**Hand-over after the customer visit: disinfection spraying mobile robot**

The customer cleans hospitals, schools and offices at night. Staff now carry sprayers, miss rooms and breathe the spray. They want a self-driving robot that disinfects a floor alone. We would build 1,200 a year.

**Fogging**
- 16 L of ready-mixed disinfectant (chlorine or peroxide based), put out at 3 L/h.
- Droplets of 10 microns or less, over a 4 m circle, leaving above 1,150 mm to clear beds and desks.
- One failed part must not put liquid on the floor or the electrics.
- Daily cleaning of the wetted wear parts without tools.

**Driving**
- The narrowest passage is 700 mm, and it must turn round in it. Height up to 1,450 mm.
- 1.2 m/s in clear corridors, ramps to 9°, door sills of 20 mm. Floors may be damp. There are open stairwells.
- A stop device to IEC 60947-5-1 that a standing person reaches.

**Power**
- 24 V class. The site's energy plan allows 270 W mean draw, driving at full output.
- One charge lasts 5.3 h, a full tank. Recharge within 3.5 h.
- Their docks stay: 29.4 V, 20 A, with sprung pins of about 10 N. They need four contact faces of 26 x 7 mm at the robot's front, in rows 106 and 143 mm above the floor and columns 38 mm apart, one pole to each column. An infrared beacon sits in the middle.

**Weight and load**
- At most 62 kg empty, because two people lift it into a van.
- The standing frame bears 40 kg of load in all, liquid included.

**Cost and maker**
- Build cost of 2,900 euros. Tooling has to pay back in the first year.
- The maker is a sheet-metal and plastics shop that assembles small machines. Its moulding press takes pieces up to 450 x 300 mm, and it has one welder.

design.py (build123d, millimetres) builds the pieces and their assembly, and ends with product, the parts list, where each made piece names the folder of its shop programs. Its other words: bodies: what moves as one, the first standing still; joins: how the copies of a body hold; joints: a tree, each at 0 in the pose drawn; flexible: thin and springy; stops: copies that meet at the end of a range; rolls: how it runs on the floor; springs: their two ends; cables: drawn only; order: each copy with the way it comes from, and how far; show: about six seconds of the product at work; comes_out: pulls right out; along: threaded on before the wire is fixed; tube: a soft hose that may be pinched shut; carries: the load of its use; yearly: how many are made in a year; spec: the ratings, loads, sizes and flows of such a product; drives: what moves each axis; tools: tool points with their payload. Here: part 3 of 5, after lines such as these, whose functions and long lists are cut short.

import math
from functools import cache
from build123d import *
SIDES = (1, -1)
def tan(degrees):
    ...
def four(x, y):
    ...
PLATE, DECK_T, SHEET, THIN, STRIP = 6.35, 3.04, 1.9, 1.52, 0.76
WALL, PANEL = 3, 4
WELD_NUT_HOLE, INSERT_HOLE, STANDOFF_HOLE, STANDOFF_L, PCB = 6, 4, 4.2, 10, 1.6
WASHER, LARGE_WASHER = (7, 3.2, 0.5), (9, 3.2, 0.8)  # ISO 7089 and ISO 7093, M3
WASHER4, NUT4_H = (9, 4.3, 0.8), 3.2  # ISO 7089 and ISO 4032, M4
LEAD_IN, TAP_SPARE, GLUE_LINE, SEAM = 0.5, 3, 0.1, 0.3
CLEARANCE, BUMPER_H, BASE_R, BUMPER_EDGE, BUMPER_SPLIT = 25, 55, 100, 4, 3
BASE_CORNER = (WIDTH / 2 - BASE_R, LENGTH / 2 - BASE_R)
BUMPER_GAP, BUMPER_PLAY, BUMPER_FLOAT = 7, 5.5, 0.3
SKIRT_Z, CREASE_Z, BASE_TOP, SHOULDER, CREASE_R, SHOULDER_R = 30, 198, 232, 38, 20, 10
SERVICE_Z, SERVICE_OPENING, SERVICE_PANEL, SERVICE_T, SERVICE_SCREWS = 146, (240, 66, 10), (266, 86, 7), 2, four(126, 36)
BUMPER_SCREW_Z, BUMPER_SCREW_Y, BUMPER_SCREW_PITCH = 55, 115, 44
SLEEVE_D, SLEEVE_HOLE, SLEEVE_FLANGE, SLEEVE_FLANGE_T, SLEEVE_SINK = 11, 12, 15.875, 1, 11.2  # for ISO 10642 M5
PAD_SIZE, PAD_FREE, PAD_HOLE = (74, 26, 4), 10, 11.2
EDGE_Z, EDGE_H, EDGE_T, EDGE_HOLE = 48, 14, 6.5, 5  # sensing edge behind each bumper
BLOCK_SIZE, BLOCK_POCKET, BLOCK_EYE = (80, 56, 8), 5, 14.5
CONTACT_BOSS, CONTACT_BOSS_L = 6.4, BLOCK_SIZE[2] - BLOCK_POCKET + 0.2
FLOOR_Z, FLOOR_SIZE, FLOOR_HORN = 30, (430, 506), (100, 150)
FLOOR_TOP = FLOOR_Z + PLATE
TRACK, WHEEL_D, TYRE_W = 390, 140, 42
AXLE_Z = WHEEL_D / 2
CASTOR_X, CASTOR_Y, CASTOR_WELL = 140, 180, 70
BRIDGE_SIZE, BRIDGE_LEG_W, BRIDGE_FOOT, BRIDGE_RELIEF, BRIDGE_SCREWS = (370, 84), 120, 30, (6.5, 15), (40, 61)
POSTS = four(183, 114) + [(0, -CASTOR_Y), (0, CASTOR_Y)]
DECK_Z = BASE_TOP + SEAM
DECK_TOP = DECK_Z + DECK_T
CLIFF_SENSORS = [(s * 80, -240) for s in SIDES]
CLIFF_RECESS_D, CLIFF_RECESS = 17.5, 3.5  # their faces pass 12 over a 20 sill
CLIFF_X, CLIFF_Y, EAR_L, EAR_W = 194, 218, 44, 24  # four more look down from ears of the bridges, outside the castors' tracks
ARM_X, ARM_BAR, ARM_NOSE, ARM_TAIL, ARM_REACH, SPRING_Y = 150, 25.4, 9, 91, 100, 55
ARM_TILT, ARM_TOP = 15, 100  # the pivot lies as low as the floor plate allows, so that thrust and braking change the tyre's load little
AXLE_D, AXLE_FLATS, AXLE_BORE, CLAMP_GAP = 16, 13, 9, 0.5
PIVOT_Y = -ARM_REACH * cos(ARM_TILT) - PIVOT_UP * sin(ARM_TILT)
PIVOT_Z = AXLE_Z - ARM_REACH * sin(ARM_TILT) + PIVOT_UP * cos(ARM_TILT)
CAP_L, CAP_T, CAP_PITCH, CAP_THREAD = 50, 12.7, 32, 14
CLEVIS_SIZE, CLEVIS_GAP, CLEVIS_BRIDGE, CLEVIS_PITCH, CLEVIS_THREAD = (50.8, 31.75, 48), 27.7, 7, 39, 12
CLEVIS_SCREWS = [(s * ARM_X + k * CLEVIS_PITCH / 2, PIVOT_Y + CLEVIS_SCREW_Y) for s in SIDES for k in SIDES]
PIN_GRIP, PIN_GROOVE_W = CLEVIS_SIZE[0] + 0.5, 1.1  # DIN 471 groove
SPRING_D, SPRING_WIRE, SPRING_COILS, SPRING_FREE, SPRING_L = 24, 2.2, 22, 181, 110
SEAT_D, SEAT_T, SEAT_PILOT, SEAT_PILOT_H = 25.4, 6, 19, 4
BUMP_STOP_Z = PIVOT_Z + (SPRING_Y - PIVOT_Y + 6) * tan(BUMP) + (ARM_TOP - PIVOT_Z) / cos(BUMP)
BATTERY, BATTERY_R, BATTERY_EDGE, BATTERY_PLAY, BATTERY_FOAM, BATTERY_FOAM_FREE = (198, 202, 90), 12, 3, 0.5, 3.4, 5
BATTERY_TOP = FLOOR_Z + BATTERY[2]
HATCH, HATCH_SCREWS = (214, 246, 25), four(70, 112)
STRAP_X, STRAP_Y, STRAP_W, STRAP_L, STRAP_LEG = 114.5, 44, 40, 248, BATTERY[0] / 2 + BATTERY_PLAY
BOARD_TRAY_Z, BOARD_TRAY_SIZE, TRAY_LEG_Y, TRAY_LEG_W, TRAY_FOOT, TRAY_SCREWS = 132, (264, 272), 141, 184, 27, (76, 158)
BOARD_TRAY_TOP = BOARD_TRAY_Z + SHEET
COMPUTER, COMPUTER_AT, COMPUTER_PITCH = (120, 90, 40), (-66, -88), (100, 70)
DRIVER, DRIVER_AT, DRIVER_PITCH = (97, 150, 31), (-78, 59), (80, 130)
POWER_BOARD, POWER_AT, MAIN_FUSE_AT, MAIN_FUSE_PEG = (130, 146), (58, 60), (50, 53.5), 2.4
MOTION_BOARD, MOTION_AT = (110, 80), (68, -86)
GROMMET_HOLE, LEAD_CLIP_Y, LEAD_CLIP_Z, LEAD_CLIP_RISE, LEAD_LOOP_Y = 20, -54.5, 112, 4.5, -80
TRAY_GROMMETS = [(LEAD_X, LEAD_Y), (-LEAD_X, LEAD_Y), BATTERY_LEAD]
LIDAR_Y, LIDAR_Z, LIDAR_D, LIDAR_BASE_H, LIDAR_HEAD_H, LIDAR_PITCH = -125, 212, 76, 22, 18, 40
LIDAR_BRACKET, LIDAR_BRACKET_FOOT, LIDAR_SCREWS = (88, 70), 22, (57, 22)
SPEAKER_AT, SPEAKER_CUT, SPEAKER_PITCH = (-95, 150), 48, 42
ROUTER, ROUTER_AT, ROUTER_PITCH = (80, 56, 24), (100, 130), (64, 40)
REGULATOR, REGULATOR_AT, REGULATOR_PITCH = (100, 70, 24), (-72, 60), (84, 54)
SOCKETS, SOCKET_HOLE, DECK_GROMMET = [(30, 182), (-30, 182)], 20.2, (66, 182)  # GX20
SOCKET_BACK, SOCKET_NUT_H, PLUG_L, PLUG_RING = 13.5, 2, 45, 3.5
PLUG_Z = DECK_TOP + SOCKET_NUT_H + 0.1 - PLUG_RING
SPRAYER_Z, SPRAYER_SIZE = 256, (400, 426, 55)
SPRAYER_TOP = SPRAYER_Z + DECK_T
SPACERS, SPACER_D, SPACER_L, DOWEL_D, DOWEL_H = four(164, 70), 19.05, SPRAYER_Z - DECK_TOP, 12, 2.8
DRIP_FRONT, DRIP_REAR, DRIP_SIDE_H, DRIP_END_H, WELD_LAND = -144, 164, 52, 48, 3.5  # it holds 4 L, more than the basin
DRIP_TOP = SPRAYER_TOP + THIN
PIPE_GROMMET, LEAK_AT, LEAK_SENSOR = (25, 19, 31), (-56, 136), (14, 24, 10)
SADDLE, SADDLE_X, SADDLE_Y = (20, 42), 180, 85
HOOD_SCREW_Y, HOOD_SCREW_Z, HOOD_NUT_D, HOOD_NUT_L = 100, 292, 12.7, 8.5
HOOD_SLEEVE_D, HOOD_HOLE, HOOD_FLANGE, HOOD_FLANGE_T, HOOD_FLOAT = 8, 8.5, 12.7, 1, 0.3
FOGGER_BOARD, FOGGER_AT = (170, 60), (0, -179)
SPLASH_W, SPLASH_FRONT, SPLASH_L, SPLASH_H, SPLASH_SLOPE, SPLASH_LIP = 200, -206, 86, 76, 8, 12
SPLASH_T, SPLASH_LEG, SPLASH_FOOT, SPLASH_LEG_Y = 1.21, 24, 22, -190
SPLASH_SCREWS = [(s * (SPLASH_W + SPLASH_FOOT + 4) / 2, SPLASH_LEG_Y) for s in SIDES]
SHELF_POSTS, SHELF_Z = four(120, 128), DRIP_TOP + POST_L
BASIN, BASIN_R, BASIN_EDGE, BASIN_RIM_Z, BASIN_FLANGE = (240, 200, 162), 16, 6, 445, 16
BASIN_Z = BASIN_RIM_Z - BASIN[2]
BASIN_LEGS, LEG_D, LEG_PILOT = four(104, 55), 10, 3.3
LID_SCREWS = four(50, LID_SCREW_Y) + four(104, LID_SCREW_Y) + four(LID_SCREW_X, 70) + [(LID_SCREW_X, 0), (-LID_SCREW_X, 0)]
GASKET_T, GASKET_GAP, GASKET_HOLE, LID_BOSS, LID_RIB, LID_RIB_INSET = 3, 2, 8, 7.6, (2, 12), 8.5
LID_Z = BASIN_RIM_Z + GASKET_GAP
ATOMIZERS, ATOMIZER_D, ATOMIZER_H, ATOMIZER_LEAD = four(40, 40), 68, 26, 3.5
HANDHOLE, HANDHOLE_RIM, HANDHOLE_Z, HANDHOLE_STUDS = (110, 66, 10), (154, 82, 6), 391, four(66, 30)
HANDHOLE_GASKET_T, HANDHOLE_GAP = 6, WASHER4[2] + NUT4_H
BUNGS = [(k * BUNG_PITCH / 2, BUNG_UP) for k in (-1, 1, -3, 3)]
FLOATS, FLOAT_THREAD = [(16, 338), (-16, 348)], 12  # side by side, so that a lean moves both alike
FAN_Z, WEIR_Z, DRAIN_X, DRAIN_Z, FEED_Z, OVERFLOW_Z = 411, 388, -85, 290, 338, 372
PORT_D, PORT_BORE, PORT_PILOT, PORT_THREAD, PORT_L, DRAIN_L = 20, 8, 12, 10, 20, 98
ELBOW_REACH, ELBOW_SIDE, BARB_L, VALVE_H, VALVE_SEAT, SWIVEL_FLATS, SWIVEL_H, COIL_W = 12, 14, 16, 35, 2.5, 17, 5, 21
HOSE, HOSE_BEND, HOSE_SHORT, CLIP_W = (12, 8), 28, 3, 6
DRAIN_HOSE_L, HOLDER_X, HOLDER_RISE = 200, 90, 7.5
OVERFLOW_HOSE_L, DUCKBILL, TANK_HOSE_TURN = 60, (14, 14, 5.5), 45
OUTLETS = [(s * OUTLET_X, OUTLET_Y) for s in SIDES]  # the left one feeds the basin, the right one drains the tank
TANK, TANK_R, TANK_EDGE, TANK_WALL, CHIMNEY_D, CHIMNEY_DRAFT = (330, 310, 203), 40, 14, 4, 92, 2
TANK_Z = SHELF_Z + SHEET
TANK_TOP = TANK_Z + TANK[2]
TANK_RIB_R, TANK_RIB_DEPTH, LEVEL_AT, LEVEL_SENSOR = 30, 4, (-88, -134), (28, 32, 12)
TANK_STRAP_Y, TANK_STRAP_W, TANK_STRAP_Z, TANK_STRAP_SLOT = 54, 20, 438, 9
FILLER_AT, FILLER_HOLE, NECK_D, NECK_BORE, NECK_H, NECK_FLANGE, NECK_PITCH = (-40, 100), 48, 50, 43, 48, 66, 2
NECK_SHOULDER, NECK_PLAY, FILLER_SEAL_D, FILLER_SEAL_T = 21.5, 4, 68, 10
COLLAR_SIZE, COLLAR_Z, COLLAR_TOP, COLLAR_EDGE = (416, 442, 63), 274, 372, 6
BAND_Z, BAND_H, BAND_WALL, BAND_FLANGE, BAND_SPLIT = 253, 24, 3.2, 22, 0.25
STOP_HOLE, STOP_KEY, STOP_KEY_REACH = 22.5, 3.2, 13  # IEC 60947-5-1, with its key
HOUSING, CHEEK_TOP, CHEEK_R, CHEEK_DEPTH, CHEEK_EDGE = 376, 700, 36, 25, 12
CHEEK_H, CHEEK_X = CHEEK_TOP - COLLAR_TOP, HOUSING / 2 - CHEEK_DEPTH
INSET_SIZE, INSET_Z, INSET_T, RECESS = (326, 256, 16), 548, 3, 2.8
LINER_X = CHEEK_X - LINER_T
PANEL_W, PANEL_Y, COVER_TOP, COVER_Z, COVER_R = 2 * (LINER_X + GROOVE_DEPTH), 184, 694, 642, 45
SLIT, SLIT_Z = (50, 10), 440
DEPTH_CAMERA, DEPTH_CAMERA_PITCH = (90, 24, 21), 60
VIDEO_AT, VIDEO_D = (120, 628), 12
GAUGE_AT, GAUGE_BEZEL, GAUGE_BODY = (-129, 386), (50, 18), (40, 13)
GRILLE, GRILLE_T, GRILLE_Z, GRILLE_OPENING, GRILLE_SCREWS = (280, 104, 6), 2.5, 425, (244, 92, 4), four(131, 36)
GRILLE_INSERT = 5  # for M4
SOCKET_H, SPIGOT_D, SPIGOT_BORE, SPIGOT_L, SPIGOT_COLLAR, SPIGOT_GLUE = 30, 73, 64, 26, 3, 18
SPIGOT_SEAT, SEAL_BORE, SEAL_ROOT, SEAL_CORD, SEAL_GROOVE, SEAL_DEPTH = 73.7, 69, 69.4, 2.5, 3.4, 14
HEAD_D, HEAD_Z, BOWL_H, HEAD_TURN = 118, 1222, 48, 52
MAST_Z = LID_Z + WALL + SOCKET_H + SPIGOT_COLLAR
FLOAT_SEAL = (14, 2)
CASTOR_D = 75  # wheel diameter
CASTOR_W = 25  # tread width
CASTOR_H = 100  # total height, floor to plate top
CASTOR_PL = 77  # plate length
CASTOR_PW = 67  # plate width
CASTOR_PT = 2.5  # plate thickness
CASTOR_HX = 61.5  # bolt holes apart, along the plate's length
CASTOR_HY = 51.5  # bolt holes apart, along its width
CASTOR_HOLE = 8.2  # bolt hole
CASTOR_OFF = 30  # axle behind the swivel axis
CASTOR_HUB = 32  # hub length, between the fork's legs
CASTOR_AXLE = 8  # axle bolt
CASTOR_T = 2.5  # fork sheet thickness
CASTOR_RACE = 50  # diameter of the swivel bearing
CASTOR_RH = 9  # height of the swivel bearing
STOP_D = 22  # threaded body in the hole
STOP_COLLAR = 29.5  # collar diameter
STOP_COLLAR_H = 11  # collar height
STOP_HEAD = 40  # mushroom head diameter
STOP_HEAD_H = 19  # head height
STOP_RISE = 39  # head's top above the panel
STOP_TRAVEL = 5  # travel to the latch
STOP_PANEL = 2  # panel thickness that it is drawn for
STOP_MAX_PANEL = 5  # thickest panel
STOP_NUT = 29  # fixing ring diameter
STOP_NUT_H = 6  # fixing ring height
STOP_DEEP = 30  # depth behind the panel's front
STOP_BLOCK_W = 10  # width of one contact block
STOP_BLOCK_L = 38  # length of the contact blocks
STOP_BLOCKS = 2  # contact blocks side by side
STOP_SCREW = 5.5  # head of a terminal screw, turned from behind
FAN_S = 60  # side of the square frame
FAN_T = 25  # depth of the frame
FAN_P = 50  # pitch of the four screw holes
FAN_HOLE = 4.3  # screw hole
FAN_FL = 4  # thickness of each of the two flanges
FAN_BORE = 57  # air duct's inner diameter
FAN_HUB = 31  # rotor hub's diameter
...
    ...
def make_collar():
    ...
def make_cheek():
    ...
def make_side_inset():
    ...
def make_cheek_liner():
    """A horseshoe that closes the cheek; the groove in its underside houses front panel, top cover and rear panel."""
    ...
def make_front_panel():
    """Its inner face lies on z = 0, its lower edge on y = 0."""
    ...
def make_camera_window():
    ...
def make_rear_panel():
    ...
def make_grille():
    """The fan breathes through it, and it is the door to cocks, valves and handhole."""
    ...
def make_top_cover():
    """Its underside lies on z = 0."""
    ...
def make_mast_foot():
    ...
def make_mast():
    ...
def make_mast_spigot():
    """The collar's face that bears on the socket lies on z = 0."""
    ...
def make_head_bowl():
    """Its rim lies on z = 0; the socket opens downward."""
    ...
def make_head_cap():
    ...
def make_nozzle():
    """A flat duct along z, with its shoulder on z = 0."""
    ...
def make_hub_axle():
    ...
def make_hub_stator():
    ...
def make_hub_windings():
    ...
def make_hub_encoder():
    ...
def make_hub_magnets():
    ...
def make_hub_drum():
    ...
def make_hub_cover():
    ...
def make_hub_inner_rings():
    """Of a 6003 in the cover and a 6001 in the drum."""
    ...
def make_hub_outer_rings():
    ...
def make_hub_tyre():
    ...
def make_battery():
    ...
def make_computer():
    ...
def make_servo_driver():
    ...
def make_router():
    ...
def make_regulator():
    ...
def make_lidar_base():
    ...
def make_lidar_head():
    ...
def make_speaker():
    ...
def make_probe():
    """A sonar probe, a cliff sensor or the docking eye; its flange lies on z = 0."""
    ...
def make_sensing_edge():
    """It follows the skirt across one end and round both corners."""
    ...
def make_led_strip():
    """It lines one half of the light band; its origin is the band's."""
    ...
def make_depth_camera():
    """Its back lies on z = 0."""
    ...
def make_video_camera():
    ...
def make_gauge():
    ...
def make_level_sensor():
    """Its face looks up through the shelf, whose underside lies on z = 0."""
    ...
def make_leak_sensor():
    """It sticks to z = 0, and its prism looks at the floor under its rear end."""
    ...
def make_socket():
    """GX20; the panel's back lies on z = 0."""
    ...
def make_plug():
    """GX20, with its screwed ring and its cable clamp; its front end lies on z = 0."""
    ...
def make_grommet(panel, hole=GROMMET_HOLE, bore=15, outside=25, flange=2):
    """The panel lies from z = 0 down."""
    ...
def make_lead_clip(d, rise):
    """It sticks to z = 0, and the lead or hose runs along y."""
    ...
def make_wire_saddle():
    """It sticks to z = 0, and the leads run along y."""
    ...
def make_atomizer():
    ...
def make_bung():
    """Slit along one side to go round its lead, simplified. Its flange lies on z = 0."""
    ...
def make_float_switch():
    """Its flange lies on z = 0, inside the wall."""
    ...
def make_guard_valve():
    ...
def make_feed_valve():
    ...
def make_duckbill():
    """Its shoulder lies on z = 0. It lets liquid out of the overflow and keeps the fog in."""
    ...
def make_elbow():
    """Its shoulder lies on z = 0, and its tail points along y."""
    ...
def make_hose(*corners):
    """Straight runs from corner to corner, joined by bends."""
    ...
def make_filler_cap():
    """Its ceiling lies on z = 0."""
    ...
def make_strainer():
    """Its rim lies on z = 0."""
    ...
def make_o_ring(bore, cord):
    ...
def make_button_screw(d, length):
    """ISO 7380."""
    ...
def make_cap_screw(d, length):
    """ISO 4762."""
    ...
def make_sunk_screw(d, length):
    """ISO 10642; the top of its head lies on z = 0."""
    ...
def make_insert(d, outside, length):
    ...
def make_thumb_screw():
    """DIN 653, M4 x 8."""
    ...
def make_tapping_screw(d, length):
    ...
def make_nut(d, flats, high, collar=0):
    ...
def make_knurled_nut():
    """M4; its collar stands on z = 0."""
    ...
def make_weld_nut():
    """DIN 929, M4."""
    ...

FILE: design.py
# ---------------------------------------------------------------- bought: catalogue units
def make_castor_plate():
    with BuildPart() as plate:
        with Locations((0, 0, -CASTOR_PT / 2)):
            Box(CASTOR_PL, CASTOR_PW, CASTOR_PT)
        fillet(plate.edges().filter_by(Axis.Z), 2.5 * CASTOR_PT)
        with GridLocations(CASTOR_HX, CASTOR_HY, 2, 2):
            Hole(CASTOR_HOLE / 2)
        with Locations((0, 0, -CASTOR_PT)):  # upper ball race
            Cone(0.36 * CASTOR_RACE, 0.46 * CASTOR_RACE, 0.45 * CASTOR_RH, rotation=(180, 0, 0), align=UP)
        floor = CASTOR_PT + CASTOR_RH + CASTOR_T
        with Locations((0, 0, -floor / 2 - 0.2)):  # king pin, riveted under the fork
            Cylinder(CASTOR_AXLE / 2 + 1, floor + 0.4 - CASTOR_PT)
        with Locations((0, 0, -floor - 0.2)):
            Cone(0.8 * CASTOR_AXLE + 1, 0.6 * CASTOR_AXLE, 0.3 * CASTOR_AXLE, rotation=(180, 0, 0), align=UP)
        Cylinder(0.8 * CASTOR_AXLE, CASTOR_PT, mode=Mode.SUBTRACT)  # the pin's head lies sunk in the plate
    return plate.part


def make_castor_fork():
    top, axle = -CASTOR_PT - CASTOR_RH, CASTOR_D / 2 - CASTOR_H
    with BuildPart() as fork:
        with BuildSketch(Plane.YZ):  # bent sheet: a crown and two legs
            with Locations((0, top - CASTOR_H)):
                RectangleRounded(CASTOR_HUB + 2 * CASTOR_T, 2 * CASTOR_H, 2.5 * CASTOR_T)
                RectangleRounded(CASTOR_HUB, 2 * CASTOR_H - 2 * CASTOR_T, 1.5 * CASTOR_T, mode=Mode.SUBTRACT)
        extrude(amount=2 * CASTOR_D, both=True)
        with BuildSketch(Plane.XZ):  # outline from the side
            with Locations((-CASTOR_OFF, axle)):
                Circle(1.3 * CASTOR_AXLE)
            with Locations((0, top - CASTOR_RH / 2)):
                Rectangle(CASTOR_RACE, CASTOR_RH)
            make_hull()
        extrude(amount=CASTOR_D, both=True, mode=Mode.INTERSECT)
        with Locations((0, 0, top)):  # lower ball race
            Cone(CASTOR_RACE / 2, 0.46 * CASTOR_RACE, 0.5 * CASTOR_RH, align=UP)
        with Locations((0, 0, top)):
            Cylinder(CASTOR_AXLE / 2 + 1.1, 3 * CASTOR_RH, mode=Mode.SUBTRACT)
        with Locations(Location((-CASTOR_OFF, 0, axle), (90, 0, 0))):
            Cylinder(CASTOR_AXLE / 2, CASTOR_HUB + 2 * CASTOR_T + 1.6 * CASTOR_AXLE)
        for side in (-1, 1):  # bolt head and nut
            with BuildSketch(Plane((-CASTOR_OFF, side * (CASTOR_HUB / 2 + CASTOR_T), axle), (1, 0, 0), (0, side, 0))):
                RegularPolygon(0.8 * CASTOR_AXLE, 6, major_radius=False)
            extrude(amount=0.65 * CASTOR_AXLE)
    return fork.part

def make_castor_wheel():
    with BuildPart() as wheel:
        with Locations(Location((-CASTOR_OFF, 0, CASTOR_D / 2 - CASTOR_H), (90, 0, 0))):
            Cylinder(CASTOR_D / 2, CASTOR_W)
        fillet(wheel.edges().filter_by(GeomType.CIRCLE), 0.16 * CASTOR_W)
        for side in (-1, 1):
            with Locations(Location((-CASTOR_OFF, side * CASTOR_W / 2, CASTOR_D / 2 - CASTOR_H), (90, 0, 0))):
                Cylinder(0.38 * CASTOR_D, 0.06 * CASTOR_W, mode=Mode.SUBTRACT)  # the rim lies in from the tread
                Cylinder(0.33 * CASTOR_D, 0.6 * CASTOR_W, mode=Mode.SUBTRACT)
        with Locations(Location((-CASTOR_OFF, 0, CASTOR_D / 2 - CASTOR_H), (90, 0, 0))):
            Cylinder(0.9 * CASTOR_AXLE + 2, CASTOR_HUB - 0.4)
            Cylinder(CASTOR_AXLE / 2 + 0.1, 2 * CASTOR_HUB, mode=Mode.SUBTRACT)
    return wheel.part


def make_stop_body():
    with BuildPart() as body:
        Cylinder(STOP_COLLAR / 2, STOP_COLLAR_H, align=UP)
        fillet(body.edges().group_by(Axis.Z)[-1], 1.2)
        Cylinder(STOP_D / 2, STOP_MAX_PANEL + STOP_NUT_H + 2, rotation=(180, 0, 0), align=UP)
        Box(STOP_KEY - 0.4, STOP_KEY_REACH - 0.4, STOP_PANEL, align=(Align.CENTER, Align.MIN, Align.MAX))  # key against turning
        with Locations((0, 0, STOP_COLLAR_H)):
            Cylinder(0.41 * STOP_D + 0.15, 2 * STOP_TRAVEL + 2, mode=Mode.SUBTRACT)  # the head's stem slides here
    return body.part


def make_stop_head():
    with BuildPart() as head:
        with Locations((0, 0, STOP_RISE - STOP_HEAD_H / 2)):
            Cylinder(STOP_HEAD / 2, STOP_HEAD_H)
        fillet(head.edges().group_by(Axis.Z)[-1], 0.5 * STOP_HEAD_H)
        fillet(head.edges().group_by(Axis.Z)[0], 1.5)
        with Locations((0, 0, STOP_COLLAR_H - 0.8)):
            Cylinder(0.41 * STOP_D, STOP_RISE - STOP_COLLAR_H - 2, align=UP)
    return head.part


def make_stop_nut():
    with BuildPart() as nut:
        with Locations((0, 0, -STOP_PANEL - STOP_NUT_H / 2)):
            Cylinder(STOP_NUT / 2, STOP_NUT_H)
            with PolarLocations(STOP_NUT / 2, 12):
                Cylinder(0.05 * STOP_NUT, STOP_NUT_H, mode=Mode.SUBTRACT)
            Cylinder(STOP_D / 2, STOP_NUT_H, mode=Mode.SUBTRACT)
    return nut.part


def make_stop_contacts():
    top = -STOP_MAX_PANEL - STOP_NUT_H - 2
    with BuildPart() as contacts:
        with Locations((0, 0, top - 3)):
            Box(STOP_COLLAR, STOP_COLLAR, 6)  # coupling on the body's end
        fillet(contacts.edges().filter_by(Axis.Z), 2)
        with Locations((0, 0, (top - 6 - STOP_DEEP) / 2)):
            with GridLocations(STOP_BLOCK_W, 0, STOP_BLOCKS, 1):
                Box(STOP_BLOCK_W - 0.3, STOP_BLOCK_L, STOP_DEEP + top - 6)
        with GridLocations(STOP_BLOCK_W, STOP_BLOCK_L, STOP_BLOCKS, 2):
            with Locations((0, 0, 8 - STOP_DEEP)):
                Box(4.5, 12, 4.5, mode=Mode.SUBTRACT)  # the wire goes in at the block's end
        with GridLocations(STOP_BLOCK_W, STOP_BLOCK_L - 10, STOP_BLOCKS, 2):
            with Locations((0, 0, -STOP_DEEP)):
                Cylinder(STOP_SCREW / 2 + 0.5, 6, mode=Mode.SUBTRACT)
            with Locations((0, 0, 2.2 - STOP_DEEP)):
                Cylinder(STOP_SCREW / 2, 2.4)  # terminal screw, sunk
            with Locations((0, 0, 1 - STOP_DEEP)):
                Box(STOP_SCREW, 1, 1.6, mode=Mode.SUBTRACT)
    return contacts.part


def make_fan_frame():
    with BuildPart() as frame:
        with BuildSketch(Plane.XY, Plane.XY.offset(FAN_T - FAN_FL)):
            RectangleRounded(FAN_S, FAN_S, (FAN_S - FAN_P) * 0.42)
        extrude(amount=FAN_FL)
        with Locations((0, 0, FAN_T / 2)):
            Cylinder(FAN_S / 2 - 0.2, FAN_T)
            Cylinder(FAN_BORE / 2, FAN_T, mode=Mode.SUBTRACT)
        with Locations((0, 0, FAN_ARM / 2)):
            Cylinder(FAN_HUB / 2, FAN_ARM)  # motor's base, with the circuit board inside
        reach = (FAN_BORE + 1 - FAN_HUB) / 2 + 1
        for k in range(FAN_ARMS):
            with Locations(Location((0, 0, 0), (0, 0, 360 / FAN_ARMS * k - 90)) * Location((FAN_HUB / 2 - 1 + reach / 2, 0, FAN_ARM / 2))):
                Box(reach, 2 * FAN_WIRE + 1.4, FAN_ARM)
        with Locations(*[(x, y, FAN_T / 2) for x in (-FAN_P / 2, FAN_P / 2) for y in (-FAN_P / 2, FAN_P / 2)]):
            Cylinder(FAN_HOLE / 2, FAN_T, mode=Mode.SUBTRACT)
        with Locations((0, -FAN_HUB / 2 + 1 - FAN_S / 2, FAN_WIRE / 2)):
            Box(2 * FAN_WIRE + 0.1, FAN_S, FAN_WIRE + 0.1, mode=Mode.SUBTRACT)  # the leads' channel, out through the flange
    return frame.part


def make_fan_rotor():
    low, high = FAN_ARM + 0.4, FAN_T - 0.5
    tall, tip = high - low - 0.8, FAN_BORE / 2 - 0.012 * FAN_S - 0.1
    with BuildPart() as blade:
        for r, lean in ((FAN_HUB / 2 - 0.6, 48), (tip + 2, 28)):
            c, s = math.cos(math.radians(lean)), math.sin(math.radians(lean))
            half = tall / s / 2 * 0.94
            with BuildSketch(Plane((r, 0, (low + high) / 2), (0, c, s), (1, 0, 0))):
                with BuildLine():
                    ThreePointArc((-half, 0), (0, half * 0.14 + 0.5 + FAN_S / 150), (half, 0))
                    ThreePointArc((half, 0), (0, half * 0.14), (-half, 0))
                make_face()
        loft()
        with Locations((0, 0, (low + high) / 2)):
            Cylinder(tip, high - low, mode=Mode.INTERSECT)
    with BuildPart() as rotor:
        with Locations((0, 0, (low + high) / 2)):
            Cylinder(FAN_HUB / 2, high - low)
        fillet(rotor.edges().group_by(Axis.Z)[-1], FAN_HUB * 0.04)
        for k in range(FAN_BLADES):
            add(blade.part.rotate(Axis.Z, 360 / FAN_BLADES * k))
    return rotor.part


def make_fan_leads():
    start, end = -FAN_HUB / 2 + 0.9, -FAN_S / 2 - 12  # the first 12 mm of about 300
    with BuildPart() as leads:
        with Locations(*[Location((x, (start + end) / 2, FAN_WIRE / 2), (90, 0, 0)) for x in (-FAN_WIRE / 2, FAN_WIRE / 2)]):
            Cylinder(FAN_WIRE / 2 - 0.02, start - end)
    return leads.part


def make_bush():
    with BuildPart() as bush:
        with Locations((0, 0, BUSH_T - BUSH_L)):
            Cylinder(BUSH_OD / 2, BUSH_L, align=UP)
        chamfer(bush.edges().filter_by(GeomType.CIRCLE).sort_by(Axis.Z)[0], BUSH_CH, BUSH_CH * math.tan(math.radians(30)), reference=bush.faces().filter_by(GeomType.CYLINDER)[0])
        Cylinder(BUSH_FLANGE / 2, BUSH_T, align=UP)
        Cylinder(BUSH_BORE / 2, 3 * BUSH_L, mode=Mode.SUBTRACT)
        rims = bush.edges().filter_by(GeomType.CIRCLE)
        chamfer(rims.group_by(Axis.Z)[-1].sort_by(SortBy.RADIUS)[0], 0.3 * BUSH_T)
        fillet(rims.group_by(Axis.Z)[-1].sort_by(SortBy.RADIUS)[-1], 0.2 * BUSH_T)
    return bush.part


def make_button_body():
    with BuildPart() as body:
        with Locations((0, 0, BUTTON_HEAD_H / 2)):
            Cylinder(BUTTON_HEAD / 2, BUTTON_HEAD_H)
        chamfer(body.edges().sort_by(Axis.Z)[-1], 0.8)
        with Locations((0, 0, -BUTTON_THREAD_L / 2)):
            Cylinder(BUTTON_BARREL / 2, BUTTON_THREAD_L)
        with Locations((0, 0, -BUTTON_DEPTH / 2)):
            Cylinder(BUTTON_BARREL / 2 - 1, BUTTON_DEPTH)  # plastic switch block
        with Locations(*[(x, y, -BUTTON_DEPTH - BUTTON_TAB_L / 2) for x, y in BUTTON_TABS]):
            Box(0.5, 2.8, BUTTON_TAB_L)
        with Locations(*[Location((x, y, -BUTTON_DEPTH - BUTTON_TAB_L + 2), (0, 90, 0)) for x, y in BUTTON_TABS]):
            Cylinder(0.6, 1, mode=Mode.SUBTRACT)
        with Locations((0, 0, BUTTON_HEAD_H - 2.6 - BUTTON_TRAVEL)):
            Cylinder(BUTTON_BUTTON / 2 + 0.1, 9, align=UP, mode=Mode.SUBTRACT)
    return body.part


def make_button_cap():
    with BuildPart() as button:
        with Locations((0, 0, BUTTON_HEAD_H - 2.5)):
            Cylinder(BUTTON_BUTTON / 2, 2.5 + BUTTON_RAISE, align=UP)
        fillet(button.edges().sort_by(Axis.Z)[-1], 0.25)
    return button.part


def make_button_nut():
    with BuildPart() as nut:
        with BuildSketch(Plane.XY.offset(-BUTTON_PANEL)):
            RegularPolygon(BUTTON_NUT / 2, 6, major_radius=False)
            Circle(BUTTON_BARREL / 2 + 0.04, mode=Mode.SUBTRACT)
        extrude(amount=-3)
    return nut.part


def make_cock_body():
    with BuildPart() as body:
        with BuildSketch(Plane.YZ.offset(COCK_MALE - COCK_L / 2)):
            Circle(COCK_AF / 2 - 0.5)
        extrude(amount=COCK_L - COCK_MALE - 1)
        with BuildSketch(Plane.YZ.offset(COCK_L / 2)):
            RegularPolygon(COCK_AF / 2, 6, major_radius=False)
        extrude(amount=-COCK_DEEP - 2)
        with BuildSketch(Plane.YZ.offset(COCK_MALE - COCK_L / 2)):  # a second hexagon, to screw the male end in
            RegularPolygon(COCK_AF / 2, 6, major_radius=False)
        extrude(amount=5)
        with BuildSketch(Plane.YZ.offset(-COCK_L / 2)):
            Circle(COCK_D / 2)
        extrude(amount=COCK_MALE + 1)
        chamfer(body.edges().group_by(Axis.X)[0], 0.06 * COCK_D)
        Cylinder(COCK_STEM / 2 + 2.5, 0.62 * COCK_H, align=UP)  # the stem's neck
        with Locations(Rotation(0, 90, 0)):
            Cylinder(COCK_BORE / 2, COCK_L, mode=Mode.SUBTRACT)
        with Locations(Location(((COCK_L - COCK_DEEP) / 2, 0, 0), (0, 90, 0))):
            Cylinder(COCK_D / 2, COCK_DEEP, mode=Mode.SUBTRACT)
        Sphere(COCK_BALL / 2 + 0.15, mode=Mode.SUBTRACT)
        Cylinder(COCK_STEM / 2 + 0.1, COCK_H, align=UP, mode=Mode.SUBTRACT)
    return body.part


def make_cock_handle():
    low = 0.62 * COCK_H + 0.3
    with BuildPart() as handle:
        Sphere(COCK_BALL / 2)
        Cylinder(COCK_STEM / 2, low + 1, align=UP)
        with Locations(Rotation(0, 90, 0)):
            Cylinder(COCK_BORE / 2, COCK_L, mode=Mode.SUBTRACT)
        with BuildSketch(Plane.XY.offset(low)):
            Circle(COCK_STEM / 2 + 2.5)
            SlotOverall(COCK_REACH, 5.5)
        extrude(amount=COCK_H - low)
        fillet(handle.faces().sort_by(Axis.Z)[-1].edges(), 0.8)
        with Locations((0, 0, COCK_H)):  # the screw that holds it on the stem
            Cylinder(2.2, 2.4, mode=Mode.SUBTRACT)
            with Locations((0, 0, -0.7)):
                Cylinder(2, 1.2)
                Box(2.6, 0.6, 1.4, mode=Mode.SUBTRACT)
    return handle.part


def make_circlip():
    inner = CIRCLIP_GROOVE / 2  # it sits on the groove's floor
    across = CIRCLIP_GAP / 2 + CIRCLIP_WIDE / 2  # from the middle to a plier hole
    with BuildPart() as ring:
        with BuildSketch() as flat:
            with Locations((0, 0.2 * CIRCLIP_B)):
                Circle(inner + 0.8 * CIRCLIP_B)  # off centre: the ring thins towards its lugs
            with Locations((-across, -0.6 * inner), (across, -0.6 * inner)):
                Rectangle(CIRCLIP_WIDE, inner + CIRCLIP_LUG, align=(Align.CENTER, Align.MAX))
            Circle(inner + CIRCLIP_LUG, mode=Mode.INTERSECT)
            Circle(inner, mode=Mode.SUBTRACT)
            Rectangle(CIRCLIP_GAP, inner + 2 * CIRCLIP_LUG, align=(Align.CENTER, Align.MAX), mode=Mode.SUBTRACT)
            fillet(flat.vertices(), 0.15 * CIRCLIP_B)
            down = math.sqrt((inner + CIRCLIP_LUG - CIRCLIP_HOLE) ** 2 - across**2)
            with Locations((-across, -down), (across, -down)):
                Circle(CIRCLIP_HOLE / 2, mode=Mode.SUBTRACT)  # for the pliers
        extrude(amount=CIRCLIP_T)
    return ring.part


# ---------------------------------------------------------------- places
def at(points, z):
    return [Pos(x, y, z) for x, y in points]


def under(points, z):
    """For screws that go in from below."""
    return [place * FLIP for place in at(points, z)]


def halves(z):
    return [Pos(0, 0, z), Pos(0, 0, z) * Rot(0, 0, 180)]


def sideways(x, y, z):
    """On the left and on the right, facing outboard."""
    return [on_wall(s * x, y, z, 90 - 90 * s, 0) for s in SIDES]


def both(x, y):
    return [(s * x, y) for s in SIDES]


CASTORS = at(four(CASTOR_X, CASTOR_Y), CASTOR_H)
CLIFFS = under(CLIFF_SENSORS, FLOOR_Z + CLIFF_RECESS) + under(four(CLIFF_X, CLIFF_Y), CASTOR_H)
TRAILING = Rot(0, 0, -90)
CASTOR_BOLTS = [p for centre in four(CASTOR_X, CASTOR_Y) for p in unit_holes((CASTOR_HX, CASTOR_HY), centre)]
BRIDGE_BOLTS = [(x, e * CASTOR_Y + y) for e in (-1, 1) for x, y in four(*BRIDGE_SCREWS)]
AXLE = Pos(0, 0, AXLE_Z) * Rot(ARM_TILT, 0, 0)
HUBS = [AXLE * place for place in sideways(TRACK / 2, 0, 0)]
BUSHES = [on_wall(s * ARM_X + k * ARM_BAR / 2, PIVOT_Y, PIVOT_Z, 90 - 90 * k, 0) for s in SIDES for k in SIDES]
PINS = sideways(ARM_X + CLEVIS_SIZE[0] / 2, PIVOT_Y, PIVOT_Z)
RODS = both(ARM_X, SPRING_Y)
STRAPS = [(0, -STRAP_Y), (0, STRAP_Y)]
SLEEVES = [place * Pos(0, 0, BUMPER_FLOAT) for place in BUMPER_SCREWS]
SEAT_Z = ARM_TOP + SPRING_L
BASE_BOARD_Z, FOGGER_Z = BOARD_TRAY_Z + STANDOFF_L, SPRAYER_Z + STANDOFF_L
BASE_STANDOFFS, FOGGER_STANDOFFS = board_holes(POWER_BOARD, POWER_AT) + board_holes(MOTION_BOARD, MOTION_AT), board_holes(FOGGER_BOARD, FOGGER_AT)
LIDAR = Pos(0, LIDAR_Y, LIDAR_Z)
PADS = [on_base(s * BASE_CORNER[0], e * BUMPER_SCREW_Y, 90 - 90 * s, BUMPER_SCREW_Z) for e in (-1, 1) for s in SIDES]
FLOATS_INSIDE = [place * Pos(0, 0, -WALL) * Rot(0, 180, 0) for place in FLOAT_PLACES]
FAN_BOLTS = [FAN * Pos(x, y) for x, y in four(FAN_P / 2, FAN_P / 2)]
COCK = DRAIN * Pos(0, 0, DRAIN_L + COCK_L / 2 - COCK_MALE) * Plane((0, 0, 0), (0, 0, 1), (0, 1, 0)).location
HANDHOLE_BOLTS = [HANDHOLE_PLACE * Pos(x, y) for x, y in HANDHOLE_STUDS]
BUNG_PLACES = [HANDHOLE_PLACE * Pos(x, y, HANDHOLE_GAP + DECK_T) for x, y in BUNGS]
TANK_COCKS = [Plane((x, y, TANK_Z - PORT_L + COCK_MALE - COCK_L / 2), (0, 0, -1), (0, 1, 0)).location for x, y in OUTLETS]
VALVE_Z = TANK_Z - PORT_L + COCK_MALE - COCK_L
GUARD_VALVE, FEED_VALVE = (Pos(*OUTLETS[0], VALVE_Z - k * VALVE_H) for k in (0, 1))
ELBOWS = [
    FEED * Pos(0, 0, PORT_L) * Rot(0, 0, 180),
    OVERFLOW * Pos(0, 0, PORT_L) * Rot(0, 0, 180),
    DRAIN * Pos(0, 0, DRAIN_L + COCK_L - COCK_MALE) * Rot(0, 0, 90),
    Pos(*OUTLETS[1], VALVE_Z) * Rot(0, 0, 180 + TANK_HOSE_TURN) * FLIP,
]
# Where the hoses begin, on the tails of the elbows, of the feed valve and of the duckbill; z runs along the hose
TAILS = [*(place * Location((0, ELBOW_SIDE / 2 + HOSE_SHORT, ELBOW_REACH), (-90, 0, 0)) for place in ELBOWS), FEED_VALVE * Pos(0, 0, -VALVE_H - HOSE_SHORT) * FLIP]
TAILS.append(TAILS[1] * Pos(0, 0, OVERFLOW_HOSE_L) * FLIP)
FEED_TAIL, _, DRAIN_TAIL, TANK_TAIL, VALVE_TAIL, _ = (place.position for place in TAILS)
HOLDER = on_collar(HOLDER_X, 90, DRAIN_TAIL.Z) * Rot(0, 0, 90)
HELD = (HOLDER * Pos(0, 0, HOLDER_RISE)).position
FEED_LOW = (TAILS[0] * Pos(0, 0, BARB_L + HOSE_BEND)).position
FEED_HOSE = [FEED_TAIL, FEED_LOW, (*OUTLETS[0], FEED_LOW.Z), VALVE_TAIL]
TANK_KNEE = (TAILS[3] * Pos(0, 0, BARB_L - HOSE_SHORT + HOSE_BEND)).position
TANK_HOSE = [TANK_TAIL, TANK_KNEE, TANK_KNEE - (0, 0, 2 * HOSE_BEND), (-146, 90, DRIP_TOP + 10), (-146, 50, DRIP_TOP + 10)]  # stowed in the drip tray
DRAIN_HOSE = [DRAIN_TAIL, DRAIN_TAIL + (2 * HOSE_BEND, 0), (HOLDER_X - 2 * HOSE_BEND, HELD.Y, HELD.Z), (DRAIN_TAIL.X + DRAIN_HOSE_L, HELD.Y, HELD.Z)]
TRAY_ENDS = [on_wall(0, y, DRIP_TOP, 270, 0) for y in (DRIP_FRONT + WELD_LAND + THIN, DRIP_REAR - WELD_LAND)]
CONTACT_ENDS = [place * Pos(0, 0, -WALL - BLOCK_POCKET - CONTACT_BOSS_L) * FLIP for place in CONTACTS]
STRAP_ENDS = [place for e in (-1, 1) for place in sideways(TANK[0] / 2, e * TANK_STRAP_Y, TANK_STRAP_Z)]
DEPTH_PLACE = on_wall(0, -TANK[1] / 2, SLIT_Z, 270, 0)
FILLER_Z, FILLER_SEAL_Z = TANK_TOP + NECK_H, (TANK_TOP + NECK_SHOULDER + COVER_TOP - PANEL - FILLER_SEAL_T) / 2
CHEEKS = sideways(CHEEK_X + GLUE_LINE, 0, COLLAR_TOP)
FRONT, REAR = (on_wall(0, e * (PANEL_Y - PANEL), 0, 90 * e, 0) for e in (-1, 1))  # y is the height above the floor
GRILLE_BOLTS = [REAR * Pos(x, GRILLE_Z + y) for x, y in GRILLE_SCREWS]
SPIGOTS = [Pos(0, 0, MAST_Z - SPIGOT_COLLAR), Pos(0, 0, HEAD_Z - BOWL_H) * FLIP]
HEAD = Pos(0, 0, HEAD_Z) * Rot(0, 0, HEAD_TURN)

if __name__ == "__main__":
    castor_bridge, post, swing_arm, axle_cap, clevis = make_castor_bridge(), make_post(), make_swing_arm(), make_axle_cap(), make_clevis()
    pivot_pin, guide_post, spring_seat, spring = make_pivot_pin(), make_guide_post(), make_spring_seat(), make_spring()
    battery_strap, battery_pad, bumper_sleeve = make_battery_strap(), make_battery_pad(), make_bumper_sleeve()
    droop_stop, bump_stop, bumper, bumper_pad, contact = make_droop_stop(), make_bump_stop(), make_bumper(), make_bumper_pad(), make_contact()
    slot_spacer, tank_strap, light_band, mast_spigot, nozzle = make_slot_spacer(), make_tank_strap(), make_light_band(), make_mast_spigot(), make_nozzle()
    cheek, cheek_liner, side_inset = make_cheek(), make_cheek_liner(), make_side_inset()
    castor_plate, castor_fork, castor_wheel, bush, circlip = make_castor_plate(), make_castor_fork(), make_castor_wheel(), make_bush(), make_circlip()
    hub_axle, hub_stator, hub_windings, hub_encoder, hub_inner_rings = make_hub_axle(), make_hub_stator(), make_hub_windings(), make_hub_encoder(), make_hub_inner_rings()
    hub_magnets, hub_drum, hub_cover, hub_outer_rings, hub_tyre = make_hub_magnets(), make_hub_drum(), make_hub_cover(), make_hub_outer_rings(), make_hub_tyre()
    probe, sensing_edge, led_strip, socket, plug = make_probe(), make_sensing_edge(), make_led_strip(), make_socket(), make_plug()
    atomizer, float_switch, tray_grommet, bung = make_atomizer(), make_float_switch(), make_grommet(2), make_bung()
    hood_nut, hood_sleeve, tank_outlet, cock, cock_handle = make_hood_nut(), make_hood_sleeve(), make_tank_outlet(), make_cock_body(), make_cock_handle()
    basin_port, elbow, washer, large_washer = make_feed_port(), make_elbow(), sleeve(*WASHER), sleeve(*LARGE_WASHER)
    lead_clip, wire_saddle, insert = make_lead_clip(6, LEAD_CLIP_RISE), make_wire_saddle(), make_insert(3, INSERT_HOLE, WALL)
    float_ring, mast_ring = make_o_ring(*FLOAT_SEAL), make_o_ring(SEAL_BORE, SEAL_CORD)
    m3x5, m3x6, m3x8, m4x6, m4x8, m4x10, m4x16, m4x20 = (make_button_screw(*size) for size in ((3, 5), (3, 6), (3, 8), (4, 6), (4, 8), (4, 10), (4, 16), (4, 20)))
    m5x8, m5x12, m5x16, m6x12, m6x16, m8x20 = (make_button_screw(*size) for size in ((5, 8), (5, 12), (5, 16), (6, 12), (6, 16), (8, 20)))
    fan_screw, leg_screw, liner_screw, foot_screw = (make_tapping_screw(*size) for size in ((4.8, 13), (4.2, 19), (3.5, 16), (2.9, 13)))
    cap_screw, sunk_screw = make_cap_screw(6, 25), make_sunk_screw(5, 20)
    plain_nut4, nut4, nut8, thin_nut8 = make_nut(4, 7, NUT4_H), make_nut(4, 7, NUT4_H, 1.8), make_nut(8, 13, 6.8, 2.4), make_nut(8, 13, 4)
    socket_nut, float_nut, knurled_nut = make_nut(20, 23, SOCKET_NUT_H), make_nut(FLOAT_THREAD, 17, 5), make_knurled_nut()
    weld_nut, standoff, hose_clip = make_weld_nut(), sleeve(STANDOFF_HOLE, 3, STANDOFF_L), sleeve(HOSE[0] + 1, HOSE[0] - 0.4, CLIP_W)
    washer4, grille_insert, thumb_screw = sleeve(*WASHER4), make_insert(4, GRILLE_INSERT, PANEL), make_thumb_screw()

    assembly = Compound(children=[
        Pos(0, 0, FLOOR_Z) * make_floor_plate(),  # Floor plate-1
        *[place * probe for place in CLIFFS],  # Cliff sensor
        *[place * Pos(0, -CASTOR_Y) * castor_bridge for place in halves(CASTOR_H)],  # Castor bridge
        *[place * m5x12 for place in at(BRIDGE_BOLTS, FLOOR_TOP + PLATE)],  # Bridge screw
        *[place * castor_plate for place in CASTORS],  # Castor plate
        *[place * TRAILING * castor_fork for place in CASTORS],  # Castor fork
        *[place * TRAILING * castor_wheel for place in CASTORS],  # Castor wheel
        *[place * m8x20 for place in under(CASTOR_BOLTS, CASTOR_H - CASTOR_PT)],  # Castor screw
        *[place * nut8 for place in at(CASTOR_BOLTS, CASTOR_H + PLATE)],  # Castor nut

        *[place * clevis for place in at(both(ARM_X, PIVOT_Y), FLOOR_TOP)],  # Clevis
        *[place * m6x16 for place in under(CLEVIS_SCREWS, FLOOR_Z)],  # Clevis screw
        *[AXLE * place * swing_arm for place in at(both(ARM_X, 0), 0)],  # Swing arm
        *[place * bush for place in BUSHES],  # Pivot bush
        *[place * pivot_pin for place in PINS],  # Pivot pin
        *[place * Pos(0, 0, -PIN_GRIP - (PIN_GROOVE_W + CIRCLIP_T) / 2) * circlip for place in PINS],  # Circlip
        *[AXLE * place * axle_cap for place in at(both(ARM_X, 0), -AXLE_FLATS / 2)],  # Axle cap
        *[AXLE * place * cap_screw for place in under([(s * ARM_X, k * CAP_PITCH / 2) for s in SIDES for k in SIDES], -AXLE_FLATS / 2 - CAP_T)],  # Axle screw
        *[place * guide_post for place in at(RODS, FLOOR_TOP)],  # Guide post
        *[place * m5x16 for place in under(RODS, FLOOR_Z)],  # Guide screw
        *[place * droop_stop for place in at(RODS, FLOOR_TOP)],  # Droop stop
        *[place * bump_stop for place in at(RODS, BUMP_STOP_Z)],  # Bump stop
        *[place * spring for place in at(RODS, ARM_TOP)],  # Spring
        *[place * spring_seat for place in at(RODS, SEAT_Z)],  # Spring seat
        *[place * thin_nut8 for place in at(RODS, SEAT_Z + SEAT_T)],  # Seat lock nut

        *[place * hub_axle for place in HUBS],  # Hub axle
        *[place * hub_stator for place in HUBS],  # Hub stator
        *[place * hub_windings for place in HUBS],  # Hub windings
        *[place * hub_encoder for place in HUBS],  # Hub encoder
        *[place * hub_inner_rings for place in HUBS],  # Hub inner rings
        *[place * hub_outer_rings for place in HUBS],  # Hub outer rings
        *[place * hub_magnets for place in HUBS],  # Hub magnets
        *[place * hub_drum for place in HUBS],  # Hub drum
        *[place * hub_cover for place in HUBS],  # Hub cover
        *[place * hub_tyre for place in HUBS],  # Tyre

        Pos(0, 0, FLOOR_Z - SHEET) * make_battery_hatch(),  # Battery hatch-1
        *[place * m5x8 for place in under(HATCH_SCREWS, FLOOR_Z - SHEET)],  # Hatch screw
        Pos(0, 0, FLOOR_Z) * make_battery(),  # Battery-1

        *[place * battery_pad for place in at(STRAPS, BATTERY_TOP + BATTERY_FOAM - BATTERY_FOAM_FREE)],  # Battery pad
        *[place * battery_strap for place in at(STRAPS, FLOOR_TOP)],  # Battery strap
        *[place * m5x8 for place in at(four(STRAP_X, STRAP_Y), FLOOR_TOP + SHEET)],  # Battery screw
        *[place * Rot(0, 0, 90) * lead_clip for place in sideways(STRAP_LEG + SHEET, LEAD_CLIP_Y, LEAD_CLIP_Z)],  # Lead clip
        Pos(0, 0, BOARD_TRAY_Z) * make_board_tray(),  # Board tray-1
        *[place * m5x8 for place in at(four(*TRAY_SCREWS), CASTOR_H + PLATE + SHEET)],  # Tray screw
        *[place * tray_grommet for place in at(TRAY_GROMMETS, BOARD_TRAY_TOP)],  # Tray grommet
        *[place * standoff for place in at(BASE_STANDOFFS, BOARD_TRAY_Z)],  # Tray standoff
        Pos(*POWER_AT, BASE_BOARD_Z) * make_power_board(),  # Power board-1
        Pos(*MOTION_AT, BASE_BOARD_Z) * make_motion_board(),  # Motion board-1
        *[place * m3x6 for place in at(BASE_STANDOFFS, BASE_BOARD_Z + PCB)],  # Board screw
        Pos(*COMPUTER_AT, BOARD_TRAY_TOP) * make_computer(),  # Computer-1
        Pos(*DRIVER_AT, BOARD_TRAY_TOP) * make_servo_driver(),  # Servo driver-1
        *[place * m3x6 for place in under(unit_holes(COMPUTER_PITCH, COMPUTER_AT) + unit_holes(DRIVER_PITCH, DRIVER_AT), BOARD_TRAY_Z)],  # Case screw

        *[place * post for place in at(POSTS, FLOOR_TOP)],  # Deck post
        *[place * m6x16 for place in under(POSTS, FLOOR_Z)],  # Floor screw
        Pos(0, 0, DECK_Z) * make_deck(),  # Deck-1
        *[place * m6x16 for place in at(POSTS, DECK_TOP)],  # Deck screw
        LIDAR * make_lidar_bracket(),  # Lidar bracket-1
        *[LIDAR * place * m3x6 for place in under(four(*LIDAR_SCREWS), DECK_Z - LIDAR_Z - THIN)],  # Bracket screw
        LIDAR * make_lidar_base(),  # Lidar base-1
        LIDAR * make_lidar_head(),  # Lidar head-1
        *[LIDAR * place * m3x6 for place in under(four(LIDAR_PITCH / 2, LIDAR_PITCH / 2), -THIN)],  # Lidar screw
        Pos(*SPEAKER_AT, DECK_TOP) * make_speaker(),  # Loudspeaker-1
        *[place * m3x6 for place in at(unit_holes((SPEAKER_PITCH, SPEAKER_PITCH), SPEAKER_AT), DECK_TOP + 1)],  # Speaker screw
        Pos(*ROUTER_AT, DECK_Z) * FLIP * make_router(),  # Router-1
        *[place * m3x8 for place in at(unit_holes(ROUTER_PITCH, ROUTER_AT), DECK_TOP)],  # Router screw
        Pos(*REGULATOR_AT, DECK_Z) * FLIP * make_regulator(),  # Fogger regulator-1
        *[place * m3x8 for place in at(unit_holes(REGULATOR_PITCH, REGULATOR_AT), DECK_TOP)],  # Regulator screw
        Pos(*SOCKETS[0], DECK_Z) * socket,  # Power socket-1
        Pos(*SOCKETS[0], DECK_TOP) * socket_nut,  # Power socket nut-1
        Pos(*SOCKETS[0], PLUG_Z) * plug,  # Power plug-1
        Pos(*SOCKETS[1], DECK_Z) * socket,  # Signal socket-1
        Pos(*SOCKETS[1], DECK_TOP) * socket_nut,  # Signal socket nut-1
        Pos(*SOCKETS[1], PLUG_Z) * plug,  # Signal plug-1
        Pos(*DECK_GROMMET, DECK_TOP) * make_grommet(3),  # Deck grommet-1
        *[place * slot_spacer for place in at(SPACERS, DECK_TOP)],  # Slot spacer
        *[place * m6x12 for place in under(SPACERS, DECK_Z)],  # Spacer screw

        Pos(0, 0, SKIRT_Z) * make_skirt(),  # Skirt-1
        *[place * insert for place in SERVICE_BOLTS],  # Skirt insert
        SERVICE * make_service_panel(),  # Service panel-1
        *[place * Pos(0, 0, SERVICE_T) * m3x5 for place in SERVICE_BOLTS],  # Service screw
        *[place * probe for place in SONARS],  # Sonar probe
        DOCK * probe,  # Docking eye-1
        DOCK * Pos(0, 0, -WALL) * make_contact_block(),  # Contact block-1
        *[place * Pos(0, 0, -WALL - BLOCK_POCKET) * contact for place in CONTACTS],  # Charging contact
        *[place * large_washer for place in CONTACT_ENDS],  # Contact washer
        *[place * Pos(0, 0, LARGE_WASHER[2]) * washer for place in CONTACT_ENDS],  # Contact spring washer
        *[place * Pos(0, 0, LARGE_WASHER[2] + WASHER[2]) * m3x8 for place in CONTACT_ENDS],  # Contact screw
        *[place * sensing_edge for place in halves(EDGE_Z)],  # Bumper switch
        *[place * Pos(0, 0, (BUMPER_GAP - PAD_FREE) / 2) * bumper_pad for place in PADS],  # Bumper pad
        *[place * bumper for place in halves(CLEARANCE)],  # Bumper
        *[place * bumper_sleeve for place in SLEEVES],  # Bumper sleeve
        *[place * Pos(0, 0, SLEEVE_FLANGE_T) * sunk_screw for place in SLEEVES],  # Bumper screw

        Pos(0, 0, SPRAYER_Z) * make_sprayer_plate(),  # Sprayer plate-1
        *[place * light_band for place in halves(BAND_Z + BAND_H)],  # Light band
        *[place * led_strip for place in halves(BAND_Z + BAND_H)],  # LED strip
        *[place * washer for place in under(BAND_BOLTS, BAND_Z)],  # Band washer
        *[place * m3x6 for place in under(BAND_BOLTS, BAND_Z - WASHER[2])],  # Band screw
        *[place * standoff for place in at(FOGGER_STANDOFFS, SPRAYER_Z)],  # Plate standoff
        Pos(*FOGGER_AT, FOGGER_Z) * make_fogger_board(),  # Fogger board-1
        *[place * m3x6 for place in at(FOGGER_STANDOFFS, FOGGER_Z + PCB)],  # Fogger board screw
        Pos(0, 0, SPRAYER_TOP) * make_drip_tray(),  # Drip tray-1
        TRAY_ENDS[0] * make_tray_front(),  # Tray front-1
        TRAY_ENDS[1] * make_tray_rear(),  # Tray rear-1
        TRAY_ENDS[1] * Pos(DRAIN_X, PIPE_Z - DRIP_TOP, SHEET) * make_grommet(2, *PIPE_GROMMET),  # Pipe grommet-1
        Pos(*LEAK_AT, DRIP_TOP) * make_leak_sensor(),  # Leak sensor-1
        *[place * Pos(0, 0, -WALL - HOOD_NUT_L) * hood_nut for place in HOOD_SCREWS],  # Hood nut
        Pos(0, SPLASH_FRONT, SPRAYER_TOP + SPLASH_H) * Rot(-SPLASH_SLOPE, 0, 0) * make_splash_cover(),  # Splash cover-1
        *[place * m4x6 for place in at(SPLASH_SCREWS, SPRAYER_TOP + SPLASH_T)],  # Splash cover screw
        *[place * wire_saddle for place in at(four(SADDLE_X, SADDLE_Y), DRIP_TOP)],  # Wire saddle
        *[place * m6x12 for place in at(SPACERS, DRIP_TOP)],  # Sprayer screw
        *[place * post for place in at(SHELF_POSTS, DRIP_TOP)],  # Shelf post
        *[place * m6x16 for place in under(SHELF_POSTS, SPRAYER_Z)],  # Post screw

        Pos(0, 0, BASIN_RIM_Z) * make_basin(),  # Basin-1
        *[place * leg_screw for place in under(BASIN_LEGS, SPRAYER_Z)],  # Basin screw
        *[place * atomizer for place in at(ATOMIZERS, BASIN_Z + WALL)],  # Atomizer
        *[place * float_switch for place in FLOATS_INSIDE],  # Float switch
        *[place * Pos(0, 0, 0.4 * FLOAT_SEAL[1]) * float_ring for place in FLOATS_INSIDE],  # Float O-ring
        *[place * float_nut for place in FLOAT_PLACES],  # Float nut
        FAN * make_fan_frame(),  # Fan frame-1
        FAN * make_fan_rotor(),  # Fan rotor-1
        FAN * make_fan_leads(),  # Fan leads-1
        *[place * Pos(0, 0, -WALL) * FLIP * fan_screw for place in FAN_BOLTS],  # Fan screw
        HANDHOLE_PLACE * Pos(0, 0, -WALL - DECK_T) * make_handhole_frame(),  # Handhole frame-1
        *[place * Pos(0, 0, -WALL - DECK_T) * FLIP * m4x20 for place in HANDHOLE_BOLTS],  # Handhole screw
        *[place * washer4 for place in HANDHOLE_BOLTS],  # Handhole washer
        *[place * Pos(0, 0, WASHER4[2]) * plain_nut4 for place in HANDHOLE_BOLTS],  # Handhole nut
        HANDHOLE_PLACE * Pos(0, 0, (HANDHOLE_GAP - HANDHOLE_GASKET_T) / 2) * make_handhole_gasket(),  # Handhole gasket-1
        HANDHOLE_PLACE * Pos(0, 0, HANDHOLE_GAP) * make_handhole_cover(),  # Handhole cover-1
        *[place * Pos(0, 0, HANDHOLE_GAP + DECK_T) * knurled_nut for place in HANDHOLE_BOLTS],  # Knurled nut
        *[place * bung for place in BUNG_PLACES],  # Lead bung
        DRAIN * make_drain_pipe(),  # Drain pipe-1
        COCK * cock,  # Drain cock-1
        COCK * Rot(0, 0, -90) * cock_handle,  # Cock handle-1
        FEED * basin_port,  # Feed port-1
        OVERFLOW * basin_port,  # Overflow port-1
        ELBOWS[0] * elbow,  # Feed elbow-1
        ELBOWS[1] * elbow,  # Overflow elbow-1
        ELBOWS[2] * elbow,  # Drain elbow-1
        make_hose(*FEED_HOSE),  # Feed hose-1
        TAILS[1] * sleeve(*HOSE, OVERFLOW_HOSE_L),  # Overflow hose-1
        TAILS[5] * Pos(0, 0, -HOSE_SHORT) * make_duckbill(),  # Duckbill valve-1
        make_hose(*DRAIN_HOSE),  # Drain hose-1
        *[place * Pos(0, 0, 1) * hose_clip for place in TAILS],  # Hose clip
        HOLDER * make_lead_clip(HOSE[0], HOLDER_RISE),  # Hose holder-1
        Pos(0, 0, LID_Z - (GASKET_GAP + GASKET_T) / 2) * make_basin_gasket(),  # Basin gasket-1
        Pos(0, 0, LID_Z) * make_basin_lid(),  # Basin lid-1
        *[place * m4x16 for place in at(LID_SCREWS, LID_Z + WALL)],  # Lid screw
        *[place * nut4 for place in under(LID_SCREWS, BASIN_RIM_Z - WALL)],  # Lid nut

        Pos(0, 0, SHELF_Z) * make_shelf(),  # Shelf-1
        *[place * m6x16 for place in at(SHELF_POSTS, TANK_Z)],  # Shelf screw
        *[place * Pos(0, 0, -SHEET) * FLIP * weld_nut for place in STRAP_ENDS],  # Strap nut
        DEPTH_PLACE * make_depth_camera(),  # Depth camera-1
        *[DEPTH_PLACE * place * m3x6 for place in under(both(DEPTH_CAMERA_PITCH / 2, 0), -SHEET)],  # Camera screw
        Pos(0, 0, TANK_Z) * make_tank(),  # Tank-1
        *[place * tank_outlet for place in under(OUTLETS, TANK_Z)],  # Tank outlet
        TANK_COCKS[0] * cock,  # Shut-off cock-1
        TANK_COCKS[0] * cock_handle,  # Shut-off handle-1
        GUARD_VALVE * make_guard_valve(),  # Guard valve-1
        FEED_VALVE * make_feed_valve(),  # Feed valve-1
        TANK_COCKS[1] * cock,  # Tank cock-1
        TANK_COCKS[1] * Rot(0, 0, -90) * cock_handle,  # Tank cock handle-1
        ELBOWS[3] * elbow,  # Tank elbow-1
        make_hose(*TANK_HOSE),  # Tank hose-1
        Pos(*LEVEL_AT, SHELF_Z) * make_level_sensor(),  # Level sensor-1
        Pos(*FILLER_AT, TANK_TOP) * make_filler_neck(),  # Filler neck-1
        Pos(*FILLER_AT, FILLER_SEAL_Z) * make_filler_seal(),  # Filler seal-1
        Pos(*FILLER_AT, FILLER_Z) * make_strainer(),  # Strainer-1
        Pos(*FILLER_AT, FILLER_Z + 1) * make_filler_cap(),  # Filler cap-1
        *[place * tank_strap for place in at([(0, -TANK_STRAP_Y), (0, TANK_STRAP_Y)], TANK_TOP)],  # Tank strap
        *[place * Pos(0, 0, STRIP) * m4x8 for place in STRAP_ENDS],  # Strap screw

        Pos(0, 0, COLLAR_Z) * make_collar(),  # Collar-1
        *[place * Pos(0, 0, HOOD_FLOAT) * hood_sleeve for place in HOOD_SCREWS],  # Hood sleeve
        *[place * Pos(0, 0, HOOD_FLOAT + HOOD_FLANGE_T) * m4x10 for place in HOOD_SCREWS],  # Hood screw
        STOP * make_stop_body(),  # Stop body-1
        STOP * make_stop_head(),  # Stop head-1
        STOP * Pos(0, 0, STOP_PANEL - PANEL) * make_stop_nut(),  # Stop nut-1
        STOP * make_stop_contacts(),  # Stop contacts-1
        BUTTON * make_button_body(),  # Power switch-1
        BUTTON * make_button_cap(),  # Power button-1
        BUTTON * Pos(0, 0, BUTTON_PANEL - WALL) * make_button_nut(),  # Switch nut-1
        *[place * cheek_liner for place in sideways(LINER_X, 0, COLLAR_TOP)],  # Cheek liner
        *[place * liner_screw for place in under(LINER_SCREWS, COLLAR_TOP - WALL)],  # Liner screw
        *[place * cheek for place in CHEEKS],  # Cheek
        *[place * Pos(0, INSET_Z - COLLAR_TOP, CHEEK_DEPTH - RECESS + GLUE_LINE) * side_inset for place in CHEEKS],  # Side inset
        FRONT * Pos(0, COLLAR_TOP) * make_front_panel(),  # Front panel-1
        FRONT * Pos(0, SLIT_Z) * make_camera_window(),  # Camera window-1
        FRONT * Pos(*VIDEO_AT) * make_video_camera(),  # Video camera-1
        FRONT * Pos(*GAUGE_AT, PANEL) * make_gauge(),  # Level display-1
        REAR * Pos(0, COLLAR_TOP) * make_rear_panel(),  # Rear panel-1
        REAR * Pos(0, GRILLE_Z, PANEL) * make_grille(),  # Grille-1
        *[place * Pos(0, 0, PANEL + GRILLE_T) * thumb_screw for place in GRILLE_BOLTS],  # Grille screw
        *[place * Pos(0, 0, PANEL) * grille_insert for place in GRILLE_BOLTS],  # Grille insert
        Pos(0, 0, COVER_TOP - PANEL) * make_top_cover(),  # Top cover-1

        Pos(0, 0, COVER_TOP) * make_mast_foot(),  # Mast foot-1
        *[place * foot_screw for place in under(FOOT_SCREWS, COVER_TOP - PANEL)],  # Foot screw
        Pos(0, 0, MAST_Z) * make_mast(),  # Mast-1
        *[place * mast_spigot for place in SPIGOTS],  # Mast spigot
        *[place * Pos(0, 0, -SEAL_DEPTH) * mast_ring for place in SPIGOTS],  # Mast O-ring
        HEAD * make_head_bowl(),  # Head bowl-1
        HEAD * make_head_cap(),  # Head cap-1
        *[HEAD * place * nozzle for place in NOZZLES],  # Nozzle
    ])


# ---------------------------------------------------------------- cables
def point(place, x=0, y=0, z=0):
    return [round(c, 3) for c in (place * Pos(x, y, z)).position]


def along(place, sense=1):
    return [round(sense * c, 6) for c in Plane(place).z_dir]


def cable(d, *corners, finish="black rubber", starts_on="frame"):
    """Straight runs from corner to corner, joined by bends of 3.5 diameters' radius."""
    points = [Vector(*corner) for corner in corners]
    ways = [(b - a).normalized() for a, b in zip(points, points[1:])]
    through = [(points[0], ways[0])]
    for corner, a, b in zip(points[1:], ways, ways[1:]):
        reach = 3.5 * d * tan(a.get_angle(b) / 2)
        through += [(corner - a * reach, a), (corner + b * reach, b)]
    through.append((points[-1], ways[-1]))
    return {"d": d, "finish": finish, "through": [[starts_on if k == 0 else "frame", [round(c, 2) for c in p], [round(c, 4) for c in way]] for k, (p, way) in enumerate(through)]}


def rise(start, z):
    """Straight up or down from a terminal or a hole."""
    return [tuple(start), (*start[:2], z)]


def arch(start, end, z, *over):
    """From one terminal to another at the height z, by way of the points over."""
    return [*rise(start, z), *[(x, y, z) for x, y in over], *rise(end, z)[::-1]]


def into(place, depth, lead=16, x=0, y=0):
    """The last run, along the z of a place, to a terminal that lies depth behind it."""
    return [point(place, x, y, -depth - lead), point(place, x, y, -depth)]
